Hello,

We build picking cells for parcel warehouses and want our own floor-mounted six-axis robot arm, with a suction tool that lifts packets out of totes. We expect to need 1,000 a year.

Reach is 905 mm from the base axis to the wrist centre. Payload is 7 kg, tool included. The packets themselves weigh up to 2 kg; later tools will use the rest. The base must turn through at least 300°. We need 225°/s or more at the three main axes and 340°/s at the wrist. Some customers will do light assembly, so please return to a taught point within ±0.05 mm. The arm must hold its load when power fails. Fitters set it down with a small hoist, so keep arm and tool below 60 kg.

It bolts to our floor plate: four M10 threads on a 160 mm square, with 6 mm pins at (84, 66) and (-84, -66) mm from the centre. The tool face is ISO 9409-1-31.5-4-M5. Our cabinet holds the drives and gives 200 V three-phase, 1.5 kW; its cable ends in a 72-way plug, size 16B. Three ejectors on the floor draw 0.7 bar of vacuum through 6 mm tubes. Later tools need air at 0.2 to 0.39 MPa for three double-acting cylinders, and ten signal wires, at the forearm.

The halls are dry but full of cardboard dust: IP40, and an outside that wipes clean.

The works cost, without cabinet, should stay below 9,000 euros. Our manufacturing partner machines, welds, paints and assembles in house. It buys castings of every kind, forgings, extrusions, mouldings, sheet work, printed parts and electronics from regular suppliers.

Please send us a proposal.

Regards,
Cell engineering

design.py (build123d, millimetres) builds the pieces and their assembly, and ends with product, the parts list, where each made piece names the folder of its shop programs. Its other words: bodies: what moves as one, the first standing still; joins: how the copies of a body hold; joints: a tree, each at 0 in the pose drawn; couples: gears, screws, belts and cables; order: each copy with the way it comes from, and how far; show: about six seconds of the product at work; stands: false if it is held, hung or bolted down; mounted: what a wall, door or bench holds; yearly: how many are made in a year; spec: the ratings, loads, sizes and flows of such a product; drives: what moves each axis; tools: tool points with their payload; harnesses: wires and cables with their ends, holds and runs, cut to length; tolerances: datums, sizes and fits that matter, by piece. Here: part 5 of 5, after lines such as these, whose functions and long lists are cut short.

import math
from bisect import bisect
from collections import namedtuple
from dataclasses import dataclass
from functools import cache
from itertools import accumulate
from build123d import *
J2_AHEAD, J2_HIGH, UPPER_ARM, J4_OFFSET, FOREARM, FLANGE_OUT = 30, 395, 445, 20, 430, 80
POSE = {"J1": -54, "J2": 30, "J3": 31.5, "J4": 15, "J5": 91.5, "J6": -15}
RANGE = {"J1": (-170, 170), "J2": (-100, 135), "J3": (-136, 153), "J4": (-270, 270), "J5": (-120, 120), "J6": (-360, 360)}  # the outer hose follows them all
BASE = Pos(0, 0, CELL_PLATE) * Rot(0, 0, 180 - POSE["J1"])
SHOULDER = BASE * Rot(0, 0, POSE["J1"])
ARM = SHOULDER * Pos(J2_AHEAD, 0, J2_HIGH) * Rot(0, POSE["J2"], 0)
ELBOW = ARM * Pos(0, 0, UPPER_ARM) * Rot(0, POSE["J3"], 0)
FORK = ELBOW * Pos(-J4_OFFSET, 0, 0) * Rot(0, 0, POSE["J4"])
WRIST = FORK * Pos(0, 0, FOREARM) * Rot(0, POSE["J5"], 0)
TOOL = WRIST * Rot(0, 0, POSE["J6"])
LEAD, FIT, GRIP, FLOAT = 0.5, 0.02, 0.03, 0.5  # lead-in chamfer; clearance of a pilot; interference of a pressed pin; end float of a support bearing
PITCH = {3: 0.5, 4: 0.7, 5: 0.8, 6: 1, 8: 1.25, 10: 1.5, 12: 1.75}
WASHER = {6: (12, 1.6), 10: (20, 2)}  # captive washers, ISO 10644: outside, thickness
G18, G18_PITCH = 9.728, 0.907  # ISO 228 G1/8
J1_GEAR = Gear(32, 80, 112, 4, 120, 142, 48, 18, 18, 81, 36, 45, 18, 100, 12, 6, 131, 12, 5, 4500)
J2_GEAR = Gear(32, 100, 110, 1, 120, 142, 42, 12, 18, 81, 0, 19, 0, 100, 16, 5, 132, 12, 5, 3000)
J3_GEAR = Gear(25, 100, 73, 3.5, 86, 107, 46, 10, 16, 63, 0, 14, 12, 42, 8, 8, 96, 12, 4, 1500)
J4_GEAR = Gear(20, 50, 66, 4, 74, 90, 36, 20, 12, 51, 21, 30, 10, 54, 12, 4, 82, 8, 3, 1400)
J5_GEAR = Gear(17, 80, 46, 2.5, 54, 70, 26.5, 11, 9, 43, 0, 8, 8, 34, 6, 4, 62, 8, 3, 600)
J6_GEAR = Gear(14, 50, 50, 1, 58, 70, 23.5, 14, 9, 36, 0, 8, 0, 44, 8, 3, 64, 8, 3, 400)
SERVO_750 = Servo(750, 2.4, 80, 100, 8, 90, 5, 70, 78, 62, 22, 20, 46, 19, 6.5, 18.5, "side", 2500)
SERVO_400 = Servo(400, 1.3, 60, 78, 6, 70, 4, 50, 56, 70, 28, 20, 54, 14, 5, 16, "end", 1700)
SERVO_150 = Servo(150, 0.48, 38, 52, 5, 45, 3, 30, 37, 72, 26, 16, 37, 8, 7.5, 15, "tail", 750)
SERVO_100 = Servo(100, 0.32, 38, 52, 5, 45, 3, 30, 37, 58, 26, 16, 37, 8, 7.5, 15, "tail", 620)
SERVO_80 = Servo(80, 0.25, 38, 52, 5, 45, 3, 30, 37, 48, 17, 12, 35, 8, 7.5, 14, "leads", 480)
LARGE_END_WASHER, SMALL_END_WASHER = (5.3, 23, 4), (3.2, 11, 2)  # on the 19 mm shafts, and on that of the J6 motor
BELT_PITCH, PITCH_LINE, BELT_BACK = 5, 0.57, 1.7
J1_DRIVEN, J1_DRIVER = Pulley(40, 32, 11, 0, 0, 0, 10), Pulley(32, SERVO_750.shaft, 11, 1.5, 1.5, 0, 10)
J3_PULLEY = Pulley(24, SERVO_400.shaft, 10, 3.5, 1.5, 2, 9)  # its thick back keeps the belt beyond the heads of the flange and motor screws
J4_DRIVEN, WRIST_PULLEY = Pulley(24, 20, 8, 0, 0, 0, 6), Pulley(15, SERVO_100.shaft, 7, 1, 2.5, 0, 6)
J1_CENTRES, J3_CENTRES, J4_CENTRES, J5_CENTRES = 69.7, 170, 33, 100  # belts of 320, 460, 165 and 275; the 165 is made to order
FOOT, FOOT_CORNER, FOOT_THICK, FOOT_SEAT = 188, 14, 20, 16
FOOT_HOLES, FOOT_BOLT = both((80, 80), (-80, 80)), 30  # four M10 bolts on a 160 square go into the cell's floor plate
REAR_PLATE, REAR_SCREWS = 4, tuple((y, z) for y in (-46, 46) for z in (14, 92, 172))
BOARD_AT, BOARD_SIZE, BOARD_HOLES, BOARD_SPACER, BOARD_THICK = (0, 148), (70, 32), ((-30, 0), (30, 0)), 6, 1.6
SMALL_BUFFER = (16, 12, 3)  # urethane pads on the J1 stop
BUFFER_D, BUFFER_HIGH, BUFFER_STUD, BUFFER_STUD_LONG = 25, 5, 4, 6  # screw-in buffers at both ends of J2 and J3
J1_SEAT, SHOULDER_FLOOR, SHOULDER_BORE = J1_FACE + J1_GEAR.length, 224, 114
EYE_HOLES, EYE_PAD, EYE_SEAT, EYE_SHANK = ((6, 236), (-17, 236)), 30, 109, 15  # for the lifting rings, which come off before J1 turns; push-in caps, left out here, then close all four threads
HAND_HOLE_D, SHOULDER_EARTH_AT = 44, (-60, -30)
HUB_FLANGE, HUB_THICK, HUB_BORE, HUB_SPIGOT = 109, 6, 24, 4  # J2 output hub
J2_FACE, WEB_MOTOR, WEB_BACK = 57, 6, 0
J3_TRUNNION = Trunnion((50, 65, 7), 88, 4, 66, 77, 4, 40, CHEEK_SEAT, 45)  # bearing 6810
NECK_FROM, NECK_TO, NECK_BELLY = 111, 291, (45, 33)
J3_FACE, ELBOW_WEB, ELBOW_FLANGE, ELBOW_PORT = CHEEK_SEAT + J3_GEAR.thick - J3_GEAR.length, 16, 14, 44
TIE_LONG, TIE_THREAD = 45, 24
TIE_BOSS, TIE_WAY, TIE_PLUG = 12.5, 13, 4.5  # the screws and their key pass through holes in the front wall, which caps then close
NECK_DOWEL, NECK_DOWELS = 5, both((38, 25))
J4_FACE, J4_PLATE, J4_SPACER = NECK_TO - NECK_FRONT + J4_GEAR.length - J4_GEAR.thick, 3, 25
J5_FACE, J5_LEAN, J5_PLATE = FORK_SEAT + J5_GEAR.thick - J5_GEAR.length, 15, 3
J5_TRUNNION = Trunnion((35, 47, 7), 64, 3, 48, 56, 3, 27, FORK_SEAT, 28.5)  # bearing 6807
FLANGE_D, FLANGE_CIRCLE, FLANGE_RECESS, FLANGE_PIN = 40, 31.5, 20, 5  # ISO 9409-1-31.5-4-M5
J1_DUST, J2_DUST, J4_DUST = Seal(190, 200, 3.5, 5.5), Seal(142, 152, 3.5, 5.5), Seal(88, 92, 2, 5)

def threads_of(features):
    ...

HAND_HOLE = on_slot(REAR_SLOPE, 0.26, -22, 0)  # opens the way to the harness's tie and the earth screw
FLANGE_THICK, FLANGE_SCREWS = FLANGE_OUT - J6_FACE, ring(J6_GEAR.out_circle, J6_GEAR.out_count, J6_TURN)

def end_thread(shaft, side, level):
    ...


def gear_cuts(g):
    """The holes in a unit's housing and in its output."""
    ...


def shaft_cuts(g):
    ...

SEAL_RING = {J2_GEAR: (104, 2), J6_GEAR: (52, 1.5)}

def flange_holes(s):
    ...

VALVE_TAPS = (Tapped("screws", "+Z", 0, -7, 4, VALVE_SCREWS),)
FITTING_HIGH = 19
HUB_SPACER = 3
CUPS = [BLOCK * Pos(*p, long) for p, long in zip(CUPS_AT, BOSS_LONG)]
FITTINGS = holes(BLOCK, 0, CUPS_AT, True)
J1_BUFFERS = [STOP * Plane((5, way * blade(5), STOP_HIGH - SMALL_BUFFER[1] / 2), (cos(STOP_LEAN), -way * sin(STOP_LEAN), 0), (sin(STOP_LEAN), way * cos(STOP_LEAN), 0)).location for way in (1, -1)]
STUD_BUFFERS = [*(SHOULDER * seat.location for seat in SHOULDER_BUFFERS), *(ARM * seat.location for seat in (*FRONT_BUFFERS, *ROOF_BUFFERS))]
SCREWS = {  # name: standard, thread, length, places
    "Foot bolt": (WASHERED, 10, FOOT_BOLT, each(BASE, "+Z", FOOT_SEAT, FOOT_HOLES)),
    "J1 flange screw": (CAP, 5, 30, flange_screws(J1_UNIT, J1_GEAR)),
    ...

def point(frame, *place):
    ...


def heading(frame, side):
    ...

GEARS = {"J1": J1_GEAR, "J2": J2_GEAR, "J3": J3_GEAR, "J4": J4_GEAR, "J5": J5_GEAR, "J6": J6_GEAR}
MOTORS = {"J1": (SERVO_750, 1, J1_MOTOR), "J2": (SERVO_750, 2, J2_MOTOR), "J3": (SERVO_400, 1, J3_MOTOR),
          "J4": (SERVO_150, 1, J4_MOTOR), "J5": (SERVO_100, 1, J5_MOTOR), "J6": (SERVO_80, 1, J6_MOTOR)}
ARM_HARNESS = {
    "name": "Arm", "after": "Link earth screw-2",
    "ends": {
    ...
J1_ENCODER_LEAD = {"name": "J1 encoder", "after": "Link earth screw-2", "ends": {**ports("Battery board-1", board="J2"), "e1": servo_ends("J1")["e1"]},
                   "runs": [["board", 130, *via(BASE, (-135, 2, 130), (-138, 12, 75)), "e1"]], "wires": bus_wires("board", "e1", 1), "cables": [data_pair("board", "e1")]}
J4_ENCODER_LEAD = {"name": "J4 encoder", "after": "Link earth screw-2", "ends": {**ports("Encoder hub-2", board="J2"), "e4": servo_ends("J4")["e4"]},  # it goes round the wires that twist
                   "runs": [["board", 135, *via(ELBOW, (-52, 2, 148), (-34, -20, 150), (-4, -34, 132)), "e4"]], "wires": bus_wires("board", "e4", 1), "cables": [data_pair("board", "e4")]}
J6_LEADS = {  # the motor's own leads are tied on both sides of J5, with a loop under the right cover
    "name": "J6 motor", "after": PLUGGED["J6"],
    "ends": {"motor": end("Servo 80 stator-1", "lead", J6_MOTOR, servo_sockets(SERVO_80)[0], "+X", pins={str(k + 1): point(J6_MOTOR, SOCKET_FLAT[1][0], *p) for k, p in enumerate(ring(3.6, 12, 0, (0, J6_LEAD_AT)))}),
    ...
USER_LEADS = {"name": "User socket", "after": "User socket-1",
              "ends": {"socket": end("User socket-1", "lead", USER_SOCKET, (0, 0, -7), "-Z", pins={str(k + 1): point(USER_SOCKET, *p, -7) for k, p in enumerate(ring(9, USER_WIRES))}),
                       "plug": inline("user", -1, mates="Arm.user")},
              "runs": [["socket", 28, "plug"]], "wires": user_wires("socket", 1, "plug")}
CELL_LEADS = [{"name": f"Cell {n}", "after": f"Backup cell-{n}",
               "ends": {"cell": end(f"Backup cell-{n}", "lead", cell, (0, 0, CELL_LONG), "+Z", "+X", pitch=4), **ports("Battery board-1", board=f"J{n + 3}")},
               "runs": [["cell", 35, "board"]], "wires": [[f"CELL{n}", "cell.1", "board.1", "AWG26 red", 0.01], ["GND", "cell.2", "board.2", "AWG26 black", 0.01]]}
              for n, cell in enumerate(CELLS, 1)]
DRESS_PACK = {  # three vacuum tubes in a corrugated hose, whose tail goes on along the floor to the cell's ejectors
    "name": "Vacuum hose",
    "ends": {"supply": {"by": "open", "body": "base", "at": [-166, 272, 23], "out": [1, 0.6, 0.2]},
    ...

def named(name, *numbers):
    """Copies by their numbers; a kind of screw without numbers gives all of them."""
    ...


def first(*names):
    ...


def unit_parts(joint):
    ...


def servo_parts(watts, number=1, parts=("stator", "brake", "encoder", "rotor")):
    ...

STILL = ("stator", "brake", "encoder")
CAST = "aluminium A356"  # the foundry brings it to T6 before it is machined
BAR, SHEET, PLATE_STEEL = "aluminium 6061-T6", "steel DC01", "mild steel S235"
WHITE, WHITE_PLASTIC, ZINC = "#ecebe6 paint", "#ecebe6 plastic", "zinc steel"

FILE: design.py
MADE = {  # name: material, finish
    **{name: (CAST, WHITE) for name in ("Base", "Shoulder", "Upper arm", "Elbow housing", "Forearm neck", "Wrist fork")},
    "Wrist housing": (CAST, "#202226 paint"),
    **{name: ("ABS", WHITE_PLASTIC) for name in ("Left shoulder cover", "Right shoulder cover", "Left arm cover", "Right arm cover", "Fork cover", "Elbow cap")},
    **{name: (BAR, "aluminium") for name in ("J1 gear pulley", "J1 motor pulley", "J3 pulley", "J4 gear pulley", "Wrist pulley", "Stem foot", "Stem", "Cup block")},
    "J6 adapter": (BAR, "black anodised aluminium"), "Tool plate": ("aluminium 7075-T6", "aluminium"),
    **{name: ("steel C45", "blackened steel") for name in ("J2 output hub", "J3 trunnion", "J5 trunnion", "Tool flange")},
    "J1 stop": ("structural steel S355", "blackened steel"), "J3 pulley rim": ("free-cutting steel 11SMnPb30", ZINC),
    **{name: (SHEET, ZINC) for name in ("J1 pulley rim", "Wrist pulley rim", "J4 motor plate", "J5 motor plate")},
    **{name: (PLATE_STEEL, ZINC) for name in ("J1 motor plate", "J3 motor plate", "Bottom plate")},
    **{name: ("structural steel S355", "#202226 paint") for name in ("Long cable bracket", "Short cable bracket", "Twist bracket")},
    **{name: ("structural steel S355", ZINC) for name in ("J1 clamp ring", "J3 clamp ring")},
    "J5 buffer": ("rubber NBR", "black rubber"),  # 90 Shore A
    "Connector plate": (PLATE_STEEL, WHITE), "Bridge plate": (PLATE_STEEL, WHITE), "Valve plate": (SHEET, WHITE),
    "J1 cable tube": ("acetal (POM)", "white plastic"), "J4 cable tube": ("acetal (POM)", "white plastic"),
    "Battery board": ("FR4", "green"), "Encoder hub": ("FR4", "green"),
    "Nose sleeve": (BAR, "#202226 paint"), "Hose rail": (PLATE_STEEL, WHITE), "Hose stay": (PLATE_STEEL, "#202226 paint"),
}


def bought(name, material, finish, grams=None, threads=()):
    return {"bought": name, "material": material, "finish": finish, **({"grams": round(grams, 1)} if grams else {}), **({"threads": list(threads)} if threads else {})}


def male(d, pitch, start, end):
    return {"male": True, "d": d, "pitch": pitch, "from": [0, 0, start], "to": [0, 0, end]}


GEAR_TYPES = {J3_GEAR: "cup type", J5_GEAR: "built to order"}


def gear_pieces(joint, g):
    name = f"strain wave gear unit, size {g.size}, {g.ratio}:1, {GEAR_TYPES.get(g, 'hat type')}, with crossed roller bearing" + ", hollow shaft" * bool(g.hollow)
    housing, output = gear_cuts(g)
    return {f"{joint} circular spline": bought(name, "steel", "blackened steel", g.grams * 0.6, threads_of(housing)),
            f"{joint} flexspline": bought(name, "steel", "steel", threads=threads_of(output)),
            f"{joint} wave generator": bought(name, "steel", "steel", threads=threads_of(shaft_cuts(g))),
            f"{joint} output seal": bought(name, "rubber NBR", "black rubber")}


def servo_pieces(s):
    name = (f"AC servo motor {s.watts} W 200 V, {s.torque} N m rated at 3000 rpm, 6000 rpm at most, "
            f"with short keyed shaft, shaft seal, 24 V brake {s.torque} N m and 17-bit absolute encoder" + ", short type built to order" * (s in (SERVO_750, SERVO_80)))
    return {f"Servo {s.watts} stator": bought(name, "steel", "black paint", s.grams * 0.54, threads_of(flange_holes(s))),
            f"Servo {s.watts} rotor": bought(name, "steel", "steel", s.grams * 0.23, end_thread(s.shaft, "+Z", s.reach).threads()),
            f"Servo {s.watts} brake": bought(name, "steel", "dark grey paint", s.grams * 0.21),
            f"Servo {s.watts} encoder": bought(name, "PBT-GF30", "#b0261c plastic", s.grams * 0.02)}


def belt_piece(driver, driven, centres):
    a, b = driver.teeth * BELT_PITCH, driven.teeth * BELT_PITCH
    long = 2 * centres + (a + b) / 2 + ((a - b) / math.tau) ** 2 / centres
    return bought(f"toothed belt 5M, 5 mm pitch, {round(long / BELT_PITCH) * BELT_PITCH} long, {driver.belt} wide", "rubber CR", "black rubber")


BRIGHT = ("Shoulder cover screw", "Arm cover screw", "Fork cover screw", "Elbow cap screw", "Connector plate screw", "Socket screw",
          "Valve screw", "Valve plate screw", "Earth screw", "Base earth screw", "Earth terminal screw", "Shoulder earth screw", "Link earth screw", "Hose saddle screw", "Stem screw", "Cup block screw",
          "Hose rail screw with thread lock")
PIECES = {
    **{name: {"folder": name.lower().replace(" ", "_"), "material": material, "finish": finish} for name, (material, finish) in MADE.items()},
    **{name: piece for joint, g in GEARS.items() for name, piece in gear_pieces(joint, g).items()},
    **{name: piece for s in (SERVO_750, SERVO_400, SERVO_150, SERVO_100, SERVO_80) for name, piece in servo_pieces(s).items()},
    **{name: {"bought": f"{kind} M{m}x{long}", **({"finish": ZINC} if name in BRIGHT else {})} for name, (kind, m, long, _) in SCREWS.items()},
    "Tie screw": bought(f"socket cap screw M6 x {TIE_LONG} with captive washer, class 10.9", "steel", "blackened steel",
                        threads=[male(6, PITCH[6], WASHER[6][1] - TIE_LONG + TIE_THREAD, WASHER[6][1] - TIE_LONG)]),
    "Foot bolt": bought(f"socket cap screw M10 x {FOOT_BOLT} with captive washer, class 10.9", "steel", ZINC, threads=[male(10, PITCH[10], -2, WASHER[10][1] - FOOT_BOLT)]),
    "J1 belt": belt_piece(J1_DRIVER, J1_DRIVEN, J1_CENTRES), "J3 belt": belt_piece(J3_PULLEY, J3_PULLEY, J3_CENTRES),
    "J4 belt": belt_piece(WRIST_PULLEY, J4_DRIVEN, J4_CENTRES), "J5 belt": belt_piece(WRIST_PULLEY, WRIST_PULLEY, J5_CENTRES),
    **{f"{joint} bearing {race} ring": bought(f"ball bearing {size}-2RS, {' x '.join(map(str, t.bearing))}", "steel", "steel", grams / 2)
       for joint, size, t, grams in (("J3", 6810, J3_TRUNNION, 52), ("J5", 6807, J5_TRUNNION, 30)) for race in ("inner", "outer")},
    "J4 spacer": bought(f"spacer sleeve 4.3 x 8 x {J4_SPACER}", "steel", ZINC),
    "Hub spacer": bought(f"spacer sleeve 3.2 x 6 x {HUB_SPACER}", "brass", "nickel"),
    "Board spacer": bought(f"hexagon spacer M3 x {BOARD_SPACER}, male and female", "brass", "nickel", threads=[male(3, 0.5, 0, -REAR_PLATE), {**male(3, 0.5, BOARD_SPACER, 0.5), "male": False}]),
    "J2 grease plug": bought(f"sealing cap {HUB_BORE} x 7", "rubber NBR", "black rubber"),
    "Neck plug": bought(f"sealing cap {TIE_WAY} x {TIE_PLUG}", "rubber NBR", "black rubber"),
    **{f"{joint} end washer": bought("shaft end washer {} x {} x {}".format(*size), "steel", "blackened steel")
       for joint, size in (("J1", LARGE_END_WASHER), ("J2", LARGE_END_WASHER), ("J6", SMALL_END_WASHER))},
    "J2 O-ring": bought("O-ring {} x {} NBR".format(*SEAL_RING[J2_GEAR]), "rubber NBR", "black rubber"),
    "J6 O-ring": bought("O-ring {} x {} NBR".format(*SEAL_RING[J6_GEAR]), "rubber NBR", "black rubber"),
    **{f"{joint} dust seal": bought(f"axial lip seal {seal.bore} x {seal.outside} x {seal.high}, NBR", "rubber NBR", "black rubber") for joint, seal in (("J1", J1_DUST), ("J2", J2_DUST), ("J4", J4_DUST))},
    "Neck dowel": {"bought": "ISO2338 5x14"}, "Tool pin": {"bought": "ISO2338 5x12"}, "Stop dowel": {"bought": "ISO2338 10x20"},
    "Earth washer": bought("serrated lock washer DIN 6798 A4.3", "steel", ZINC), "Earth terminal washer": bought("serrated lock washer DIN 6798 A5.3", "steel", ZINC),
    "Shoulder plug": bought(f"blanking plug for a {HAND_HOLE_D} mm hole", "rubber EPDM", "#d8d7d2 rubber"),
    "Small buffer": bought("self-adhesive urethane pad {} x {} x {}, 90 Shore A".format(*SMALL_BUFFER), "rubber", "#d8d7d2 rubber"),
    "Large buffer": bought(f"urethane buffer {BUFFER_D} x {BUFFER_HIGH}, 90 Shore A, bonded to a steel plate with stud M{BUFFER_STUD} x {BUFFER_STUD_LONG}, with thread lock", "rubber", "#ecebe6 rubber", 7,
                           [male(BUFFER_STUD, PITCH[BUFFER_STUD], 0, -BUFFER_STUD_LONG)]),
    "Lifting ring": bought("swivelling lifting ring M8, rated for 300 kg in every direction", "steel", ZINC, threads=[male(8, PITCH[8], 0, -EYE_SHANK)]),
    "Cable saddle": bought("screw-on cable tie saddle M4", "PA6", "white plastic"),
    "Hose saddle": bought("screw-on cable tie saddle M4", "PA6", "white plastic"),
    "Base socket": bought("heavy-duty socket, size 16B bulkhead housing, 72 crimp contacts 250 V 10 A and earth", "aluminium", "grey paint", 290),
    "User socket": bought("round socket M14, 10 contacts, with leads and dust cap", "brass", "#202226 paint", 22, [male(14, 1, 0, -7)]),
    "Air inlet": bought("push-in bulkhead union M12 x 1 for 4 mm tube", "brass", "nickel", threads=[male(12, 1, 0, -12)]),
    "Valve block": bought("manifold with three double solenoid valves 5/2, 24 V 0.5 W, and one direct air line", "aluminium", "grey plastic", 160, threads_of(VALVE_TAPS)),
    "Cell clip": bought("screw-on clip for a 14.5 mm cell", "PA6", "white plastic"),
    "Backup cell": bought("lithium cell ER14505, 3.6 V 2.4 Ah, with leads", "steel", "#6a3fa0 plastic", 19),
    "Tube fitting": bought("push-in fitting G1/8 for 6 mm tube", "brass", "brass", threads=[male(G18, G18_PITCH, 0, -6)]),
    "Cup nipple": bought("suction cup nipple G1/8", "aluminium", "black anodised aluminium", threads=[male(G18, G18_PITCH, 0, -6)]),
    "Suction cup": bought("suction cup for bags, 28 mm", "silicone", "#b9c93a rubber"),
    "Bellows suction cup": bought("bellows suction cup 24 mm with G1/8 thread", "silicone", "#b8c8dc rubber", threads=[male(G18, G18_PITCH, 0, -6)]),
    "Tube strap": bought("hook and loop strap 16 mm", "fabric", "white fabric"),
}

BODIES = {
    "base": first("Base"),
    "J1 motor": ["Servo 750 rotor-1", *first("J1 motor pulley", "J1 pulley rim", "J1 end washer", "J1 end screw with thread lock")],
    "J1 input": first("J1 wave generator", "J1 gear pulley", "J1 pulley screw with thread lock"),
    "shoulder": [*first("Shoulder", "Left shoulder cover", "Right shoulder cover", "Shoulder cover screw", "J1 circular spline", "J1 output seal", "J1 flange screw", "J1 cable tube", "J1 tube screw",
                        "Long cable bracket", "J1 bracket screw with thread lock", "J2 flexspline", "J2 output hub", "J2 grease plug", "J2 output screw", "Hose saddle", "Shoulder earth screw", "Shoulder plug"),
                 *named("Earth washer", 2), *named("Lifting ring", 1, 2), *named("Large buffer", 1, 2), *named("Hose saddle screw", 1)],
    "J2 input": ["Servo 750 rotor-2", *first("J2 wave generator", "J2 end washer", "J2 end screw with thread lock")],
    "upper arm": [*first("Upper arm", "Left arm cover", "Right arm cover", "Arm cover screw", "J2 circular spline", "J2 output seal", "J2 O-ring", "J2 dust seal", "J2 flange screw", "J2 motor screw",
                         "J3 circular spline", "J3 output seal", "J3 flange screw", "J3 motor plate", "J3 motor screw", "J3 plate screw", "J3 belt", "J3 trunnion", "J3 trunnion screw",
                         "J3 bearing inner ring", "Encoder hub", "Arm hub screw"),
                  *servo_parts(750, 2, STILL), *servo_parts(400, 1, STILL), *named("Long cable bracket", 2), *named("Bracket screw", 3, 4), *named("Large buffer", *range(3, 9)),
                  *named("Cable saddle", 3, 4, 6), *named("Cable saddle screw", 1, 2, 4), *named("Hose saddle", 2), *named("Hose saddle screw", 2), *named("Earth washer", 3), *named("Link earth screw", 1)],
    "J3 motor": ["Servo 400 rotor-1", "J3 pulley-2", "J3 pulley rim-2", "J3 end screw with thread lock-2"],
    "J3 input": ["J3 wave generator-1", "J3 pulley-1", "J3 pulley rim-1", "J3 end screw with thread lock-1"],
    "forearm": [*first("Elbow housing", "Elbow cap", "Elbow cap screw", "Forearm neck", "Tie screw", "J3 flexspline", "J3 clamp ring", "J3 output screw", "J3 bearing outer ring", "J4 circular spline",
                       "J4 output seal", "J4 flange screw", "J4 motor plate", "J4 plate screw", "J4 belt", "J4 dust seal",
                       "Valve plate", "Valve plate screw", "Valve block", "Valve screw", "Short cable bracket", "Twist bracket", "Elbow hub screw", "Hose rail", "Hose rail screw with thread lock"),
                *servo_parts(150, 1, STILL), *named("Neck plug", 1, 2, 3, 4), *named("Wrist motor screw", 1, 2, 3, 4), *named("J4 spacer", 1, 2, 3, 4), *named("Neck dowel", 1, 2), *named("Bracket screw", 1, 2, 5, 6),
                *named("Encoder hub", 2), *named("Hub spacer", 1, 2), *named("Hose saddle", 3, 4), *named("Hose saddle screw", 3, 4), *named("Earth washer", 4), *named("Link earth screw", 2)],
    "J4 motor": ["Servo 150 rotor-1", "Wrist pulley-1", "Wrist pulley rim-1", "Wrist end screw with thread lock-1"],
    "J4 input": first("J4 wave generator", "J4 gear pulley", "J4 pulley screw with thread lock"),

    "fork": [*first("Wrist fork", "Fork cover screw", "Bridge plate", "Bridge plate screw with thread lock", "J4 flexspline", "J4 output screw", "J4 cable tube", "J5 circular spline", "J5 output seal",
                    "J5 flange screw", "J5 motor plate", "J5 plate screw", "J5 belt", "J5 trunnion", "J5 trunnion screw", "J5 bearing inner ring", "User socket"),
             *servo_parts(100, 1, STILL), *named("Fork cover", 1, 2), *named("Wrist motor screw", 5, 6, 7, 8), *named("Short cable bracket", 2), *named("Bracket screw", 7, 8),
             *first("J5 buffer", "J5 buffer screw with thread lock"), *named("Cable saddle", 5), *named("Cable saddle screw", 3), *named("Earth washer", 5), *named("Link earth screw", 3)],
    "J5 motor": ["Servo 100 rotor-1", "Wrist pulley-3", "Wrist pulley rim-3", "Wrist end screw with thread lock-3"],
    "J5 input": ["J5 wave generator-1", "Wrist pulley-2", "Wrist pulley rim-2", "Wrist end screw with thread lock-2"],
    "wrist": [*first("Wrist housing", "J5 flexspline", "J5 output screw", "J5 bearing outer ring", "J6 adapter", "J6 motor screw", "J6 O-ring", "J6 circular spline", "J6 output seal", "J6 flange screw"),
              *first("Nose sleeve", "Hose stay", "Hose stay screw with thread lock"), *servo_parts(80, 1, STILL), "Short cable bracket-3", *named("Bracket screw", 9, 10)],
    "J6 input": ["Servo 80 rotor-1", *first("J6 wave generator", "J6 end washer", "J6 end screw with thread lock")],
    "flange": [*first("Tool flange", "J6 flexspline", "J6 output screw", "Tool plate", "Tool pin", "Tool screw", "Stem foot", "Stem", "Stem screw", "Cup block", "Cup block screw",
                      "Bellows suction cup", "Tube strap"), *named("Tube fitting", 1, 2, 3), *named("Cup nipple", 1, 2), *named("Suction cup", 1, 2)],
}

# Each axis: the links that it joins, its frame and direction, and turns of the gear's input to one of the axis.
AXES = {"J1": ("base", "shoulder", SHOULDER, "+Z", J1_GEAR.ratio + 1), "J2": ("shoulder", "upper arm", ARM, "+Y", J2_GEAR.ratio),
        "J3": ("upper arm", "forearm", ELBOW, "+Y", -J3_GEAR.ratio), "J4": ("forearm", "fork", FORK, "+Z", -J4_GEAR.ratio),
        "J5": ("fork", "wrist", WRIST, "+Y", -J5_GEAR.ratio), "J6": ("wrist", "flange", TOOL, "+Z", -J6_GEAR.ratio)}
BELTS = {"J1": ("J1 motor pulley-1", "J1 gear pulley-1"), "J3": ("J3 pulley-2", "J3 pulley-1"), "J4": ("Wrist pulley-1", "J4 gear pulley-1"), "J5": ("Wrist pulley-3", "Wrist pulley-2")}
RATINGS = {"J1": (153, 395, 285), "J2": (178, 433, 252), "J3": (87, 204, 303), "J4": (17, 53, 379), "J5": (17, 43, 379), "J6": (7, 23, 606)}  # N m lasting, N m peak, degrees a second


def hinge(name, on, moves, frame, side, **more):
    return {"name": name, "type": "hinge", "on": on, "moves": moves, "at": point(frame, 0, 0, 0), "axis": heading(frame, side), **more}


JOINTS, COUPLES, DRIVES = [], [], []
for joint, (inner, outer, frame, side, ratio) in AXES.items():
    (servo, number, motor), carrier, output = MOTORS[joint], outer if joint == "J2" else inner, "circular spline" if joint == "J1" else "flexspline"
    JOINTS += [hinge(joint, inner, outer, frame, side, range=[limit - POSE[joint] for limit in RANGE[joint]]), hinge(f"{joint} input", carrier, f"{joint} input", frame, side)]
    COUPLES.append({"follows": f"{joint} input", "drive": joint, "ratio": ratio, "between": first(f"{joint} wave generator", f"{joint} {output}"), "unit": True})
    if joint in BELTS:
        JOINTS.append(hinge(f"{joint} motor", carrier, f"{joint} motor", motor, "+Z"))
        COUPLES.append({"follows": f"{joint} motor", "drive": f"{joint} input", "between": list(BELTS[joint]), "belt": f"{joint} belt-1"})
    DRIVES.append({"joint": joint, "by": servo_parts(servo.watts, number, ("stator", "rotor")), **dict(zip(("rated", "peak", "speed"), RATINGS[joint])), "brake": True})

JOINS = [
    *([pad, "J1 stop-1", "glue"] for pad in named("Small buffer", 1, 2)),  # self-adhesive
    ["J1 dust seal-1", "Base-1", "press"], ["J2 dust seal-1", "Upper arm-1", "press"], ["J4 dust seal-1", "Forearm neck-1", "press"],
    ["J3 bearing outer ring-1", "Elbow housing-1", "glue"], ["J5 bearing outer ring-1", "Wrist housing-1", "glue"],  # retaining compound
    *([copy, into, "press"] for copy, into in (("Neck dowel-1", "Elbow housing-1"), ("Neck dowel-2", "Elbow housing-1"), ("Tool pin-1", "Tool plate-1"), ("J2 grease plug-1", "J2 output hub-1"),
                                               ("Stop dowel-1", "J1 stop-1"), ("Suction cup-1", "Cup nipple-1"), ("Suction cup-2", "Cup nipple-2"))),
    *([plug, "Forearm neck-1", "press"] for plug in named("Neck plug", 1, 2, 3, 4)),
    ["Backup cell-1", "Cell clip-1", "snap"], ["Backup cell-2", "Cell clip-2", "snap"], ["Shoulder plug-1", "Shoulder-1", "snap"], ["Tube strap-1", "Stem-1", "tie"],
]


def put(copies, frame=None, side="+Z", travel=40):
    """A step of the order: pieces or a group, and the side of a link that they come from."""
    copies = copies if isinstance(copies, list) else [copies] if copies[0] == "@" else named(copies)
    return {"put": copies, **({"from": heading(frame, side), "travel": travel} if frame else {})}


def group(name, *steps):
    return {"group": name, "steps": list(steps)}


def in_turn(names, frame, side, travel=60):
    return [put(name, frame, side, travel) for name in names]


def from_both_sides(frame, copies, travel=40):
    half = len(copies) // 2
    return [put(copies[:half], frame, "+Y", travel), put(copies[half:], frame, "-Y", travel)]


def one_by_one(name, places, start):
    return [put(named(name, start + k), place, "+Z", 8) for k, place in enumerate(places)]


# The motor plates' screws are only run in at their step, and tightened once the belt has its tension. The arm's harness is threaded through
# the J1 tube and the J3 trunnion, and tied in the barrel, before the J2 motor goes in; its plugs then pass the J4 tube one by one.
ORDER = [
    put("Base"),
    group("J1 unit", put(unit_parts("J1")), *in_turn(("J1 cable tube", "J1 tube screw", "Long cable bracket", "J1 bracket screw with thread lock"), BASE, "+Z", 100)),
    group("shoulder", put("Shoulder"), *in_turn(("@J1 unit", "J1 flange screw"), BASE, "-Z", 70), *one_by_one("Large buffer", STUD_BUFFERS[:2], 1)),
    *in_turn(("J1 dust seal", "@shoulder"), BASE, "+Z", 90),
    group("J1 drive", put(servo_parts(750, 1)), put("J1 motor plate", BASE, "+Z"), put("J1 motor screw", BASE, "-Z"), *in_turn(("J1 motor pulley", "J1 belt", "J1 pulley rim", "J1 end washer", "J1 end screw with thread lock"), BASE, "+Z")),
    *in_turn(("J1 clamp ring", "J1 output screw", "J1 gear pulley", "J1 pulley screw with thread lock", "@J1 drive", "J1 plate screw"), BASE, "-Z", 175),
    group("stop", put("J1 stop"), put("Stop dowel", BASE, "-Z"), *one_by_one("Small buffer", J1_BUFFERS, 1)),
    *in_turn(("@stop", "Stop screw", "Earth terminal washer", "Earth terminal screw"), BASE, "+Z"),

    group("J2 unit", put(unit_parts("J2")), put("J2 O-ring", ARM, "-Y")),
    group("upper arm", put("Upper arm"), *in_turn(("@J2 unit", "J2 flange screw"), ARM, "+Y"),
          *in_turn((named("Long cable bracket", 2), named("Bracket screw", 3, 4), named("Cable saddle", 6), named("Cable saddle screw", 4), "J2 dust seal"), ARM, "-Y", 70),
          *one_by_one("Large buffer", STUD_BUFFERS[2:], 3)),
    {"put": ["@upper arm"], "path": [[0.3 * v for v in heading(SHOULDER, "-Y")], [180 * v for v in heading(SHOULDER, "+Z")]]},
    *in_turn(("J2 output hub", "J2 output screw"), ARM, "+Y"),

    put("Elbow housing", ARM, "+Z", 160),
    *in_turn((unit_parts("J3"), "J3 flange screw"), ARM, "+Y"),
    *in_turn(("J3 clamp ring", "J3 output screw", first("J3 bearing inner ring", "J3 bearing outer ring"), "J3 trunnion", "J3 trunnion screw"), ARM, "-Y", 120),
    group("J3 drive", put(servo_parts(400)), *in_turn(("J3 motor plate", "J3 motor screw", named("J3 pulley", 2)), ARM, "+Y")),
    *in_turn(("@J3 drive", "J3 plate screw", "J3 pulley", "J3 belt", named("J3 pulley rim", 1, 2), "J3 end screw with thread lock"), ARM, "+Y", 140),
    *in_turn((named("Cable saddle", 3, 4), named("Cable saddle screw", 1, 2), "Encoder hub", "Arm hub screw"), ARM, "-Y"),

    put("Twist bracket", ELBOW, "+Z", 100),
    *in_turn(("Short cable bracket", named("Bracket screw", 1, 2, 5, 6), named("Hub spacer", 1, 2), named("Encoder hub", 2), "Elbow hub screw", named("Neck dowel", 1, 2)), ELBOW, "+Z"),
    *in_turn((named("Earth washer", 3), named("Link earth screw", 1)), ARM, "-Y"), *in_turn((named("Earth washer", 4), named("Link earth screw", 2)), ELBOW, "+Z"),
    *in_turn((servo_parts(750, 2), "J2 motor screw"), ARM, "-Y", 140),
    *in_turn(("J2 end washer", "J2 end screw with thread lock", "J2 grease plug"), ARM, "+Y", 70),

    group("J4 drive", put(servo_parts(150)), put("J4 motor plate", ELBOW, "+Z"), put(named("Wrist motor screw", 1, 2, 3, 4), ELBOW, "-Z"),
          *in_turn(("Wrist pulley", "J4 belt", "Wrist pulley rim", named("Wrist end screw with thread lock", 1)), ELBOW, "+Z")),
    group("J4 unit", put(unit_parts("J4")), *in_turn(("J4 gear pulley", "J4 pulley screw with thread lock", named("J4 spacer", 1, 2, 3, 4), "@J4 drive", "J4 plate screw"), ELBOW, "-Z")),
    group("neck", put("Forearm neck"), put("@J4 unit", ELBOW, "-Z", 190), put("J4 flange screw", ELBOW, "+Z")),
    *in_turn(("@neck", "Tie screw", named("Neck plug", 1, 2, 3, 4), "J4 dust seal"), ELBOW, "+Z", 200),

    *in_turn(("J4 cable tube", "Wrist fork", "J4 output screw"), FORK, "+Z", 190),
    {"put": named("Short cable bracket", 2), "path": [[2 * v for v in heading(FORK, "+Z")], [50 * v for v in heading(FORK, "-Y")]]},
    *in_turn((named("Bracket screw", 7, 8), named("Earth washer", 5), named("Link earth screw", 3)), FORK, "+Z", 180),
    put("User socket", FORK, "-X"),
    group("J5 drive", put(servo_parts(100)), put("J5 motor plate", FORK, "+Y"), put(named("Wrist motor screw", 5, 6, 7, 8), FORK, "-Y"), put(named("Wrist pulley", 3), FORK, "+Y")),
    *in_turn(("@J5 drive", "J5 plate screw"), FORK, "+Y", 120),
    *in_turn(("Bridge plate", "Bridge plate screw with thread lock", "J5 buffer", "J5 buffer screw with thread lock", "Wrist housing"), FORK, "+Z", 130),
    *in_turn((unit_parts("J5"), "J5 flange screw", named("Wrist pulley", 2), "J5 belt", named("Wrist pulley rim", 2, 3),
              named("Wrist end screw with thread lock", 2, 3)), FORK, "+Y"),
    put("J5 output screw", FORK, "-Y", 90),
    group("J6 drive", put(servo_parts(80)), put("J6 adapter", WRIST, "+Z"), put("J6 motor screw", WRIST, "-Z")),
    group("J6 unit", put(unit_parts("J6")), put("J6 O-ring", WRIST, "-Z")),
    *in_turn(("@J6 drive", "@J6 unit", "Nose sleeve", "J6 flange screw", "J6 end washer", "J6 end screw with thread lock", "Tool flange", "J6 output screw"), WRIST, "+Z", 100),
    *in_turn((named("Short cable bracket", 3), named("Bracket screw", 9, 10)), WRIST, "-Y", 50),
    *in_turn((first("J5 bearing inner ring", "J5 bearing outer ring"), "J5 trunnion", "J5 trunnion screw", named("Cable saddle", 5), named("Cable saddle screw", 3)), FORK, "-Y", 90),

    *in_turn((named("Earth washer", 6), "Base earth screw"), BASE, "-Z"),
    group("bottom plate", put("Bottom plate"), *in_turn((named("Cable saddle", 1, 2), "Floor saddle screw", named("Earth washer", 7), named("Earth screw", 2)), BASE, "+Z")),
    group("connector plate", put("Connector plate"), *in_turn(("Base socket", "Socket screw", named("Air inlet", 1, 2)), BASE, "-X"),
          *in_turn((named("Board spacer", 1, 2), "Battery board", "Battery board screw", named("Cell clip", 1, 2), "Clip screw", named("Backup cell", 1, 2), "Earth washer", named("Earth screw", 1)), BASE, "+X")),
    *in_turn(("@bottom plate", "Bottom plate screw"), BASE, "-Z"),
    *in_turn(("@connector plate", "Connector plate screw"), BASE, "-X"),
    *from_both_sides(SHOULDER, first("Left shoulder cover", "Right shoulder cover")), *from_both_sides(SHOULDER, named("Shoulder cover screw")),
    *from_both_sides(SHOULDER, named("Lifting ring", 1, 2)),
    *from_both_sides(ARM, first("Left arm cover", "Right arm cover")), *from_both_sides(ARM, named("Arm cover screw")),
    *from_both_sides(FORK, named("Fork cover", 1, 2)), *from_both_sides(FORK, named("Fork cover screw")),
    *in_turn(("Elbow cap", "Elbow cap screw"), ELBOW, "-Z"),
    group("valves", put("Valve plate"), put("Valve block", ELBOW, "+Y"), put("Valve screw", ELBOW, "-Y")),
    *in_turn(("@valves", "Valve plate screw"), ELBOW, "-Y"),
    *in_turn((named("Earth washer", 2), "Shoulder earth screw"), SHOULDER, "+Z", 100), put("Shoulder plug", SHOULDER * HAND_HOLE.location, "+Z", 16),

    group("tool", put("Tool plate"), *in_turn(("Stem foot", "Stem"), TOOL, "+Z"), *in_turn(("Stem screw", "Tool pin"), TOOL, "-Z"), *in_turn(("Cup block", "Cup block screw"), TOOL, "+Z"),
          put(named("Tube fitting", 1, 2, 3), TOOL, "-Z"), *in_turn((named("Cup nipple", 1, 2), named("Suction cup", 1, 2), "Bellows suction cup"), TOOL, "+Z"),
          {**put("Tube strap"), "in_place": "tied"}),
    *in_turn(("Hose stay", "Hose stay screw with thread lock", "@tool", "Tool screw"), TOOL, "+Z", 30),
    *in_turn(("Hose rail", "Hose rail screw with thread lock", named("Hose saddle", 3, 4), named("Hose saddle screw", 3, 4)), ELBOW, "-X"),
    *in_turn(("Hose saddle", named("Hose saddle screw", 1)), SHOULDER, "-X", 15), *in_turn((named("Hose saddle", 2), named("Hose saddle screw", 2)), ARM, "-X", 25),
    *({"put": named("Foot bolt", k + 1), "path": [[0, 0, FOOT_BOLT - 1], [FOOT / 3 * v for v in heading(BASE, (x, y, 0))]]} for k, (x, y) in enumerate(FOOT_HOLES)),
]

SHOW = [
    {"move": {"J1": 62, "J2": -8, "J3": 38, "J4": -15, "J5": -3, "J6": 60}, "seconds": 1.3},
    {"move": {"J2": 20, "J3": 55, "J5": -48}, "seconds": 1},
    {"move": {"J2": -8, "J3": 38, "J5": -3}, "seconds": 1},
    {"move": {"J1": -110, "J2": 5, "J3": 15, "J4": -45, "J5": -15, "J6": -60}, "seconds": 1.8},
    {"move": {"J1": 0, "J2": 0, "J3": 0, "J4": 0, "J5": 0, "J6": 0}, "seconds": 1.2}]

product = {
    "name": "Six-axis parcel picking robot arm with suction tool",
    "yearly": 1000,
    "pieces": PIECES,
    "bodies": BODIES,
    "joins": JOINS,
    "joints": JOINTS,
    "couples": COUPLES,
    "drives": DRIVES,
    "tools": [{"on": "Tool flange-1", "at": point(TOOL, 0, 0, FLANGE_OUT), "payload_kg": 7}],
    "harnesses": [ARM_HARNESS, J1_ENCODER_LEAD, J4_ENCODER_LEAD, J6_LEADS, USER_LEADS, *CELL_LEADS, DRESS_PACK],
    "order": ORDER,
    "show": SHOW,
    "stands": False,
    "mounted": first("Base", "Foot bolt"),
    "spec": {"grams": 51500, "volts": 200, "watts": 1500, "ip": 40,  # the arm's 51 kg and 0.4 kg of tool
             "mates": [["Tool flange-1", "PCD 31.5"], ["Base-1", "holes 160"]],
             "flows": [{"of": "air", "bar": 0.7, "in": point(cup, 0, 0, 12), "out": point(fitting, 0, 0, FITTING_HIGH - 2), "bore": 4} for cup, fitting in zip(CUPS, FITTINGS)]},
    "tolerances": {  # the two pilots that are too wide for the boring head, the support bearings' seats, the pins' places, and the fits of ISO 9409-1
        "Tool flange": {"general": "ISO 2768-mK", "features": [{"at": [0, 0, FLANGE_THICK - 3], "d": FLANGE_D, "size": "h8"}, {"at": [0, 0, FLANGE_THICK - 3], "d": FLANGE_RECESS, "size": "H7"},
                                                              {"at": [FLANGE_CIRCLE / 2, 0, FLANGE_THICK - 3], "d": FLANGE_PIN, "size": "H7"}]},
        "Shoulder": {"general": "ISO 2768-mK", "features": [{"at": [0, 0, J1_SEAT - 2], "d": J1_GEAR.flange, "size": "H7"}]},
        "Upper arm": {"general": "ISO 2768-mK", "features": [{"at": [0, J2_FACE - J2_GEAR.length + 3, 0], "d": J2_GEAR.flange, "size": "H7"}]},
        "Elbow housing": {"general": "ISO 2768-mK", "datums": [[0, J3_FACE, J3_GEAR.output / 2 - 3], [0, J3_FACE + 1, J3_GEAR.output / 2]],
                          "features": [{"at": [0, -J3_TRUNNION.end - 3, 0], "d": J3_TRUNNION.bearing[1] + FIT, "position": 0.03},
                                       *({"at": [*p, NECK_FROM - 4], "position": 0.025} for p in NECK_DOWELS)]},
        "Wrist housing": {"general": "ISO 2768-mK", "datums": [[0, J5_FACE, J5_GEAR.output / 2 - 2], [0, J5_FACE + 1, J5_GEAR.output / 2]],
                          "features": [{"at": [0, -J5_TRUNNION.end - 3, 0], "d": J5_TRUNNION.bearing[1] + FIT, "position": 0.03}]},
        "Forearm neck": {"general": "ISO 2768-mK", "features": [{"at": [*p, NECK_FROM + 4], "position": 0.025} for p in NECK_DOWELS]}},
}
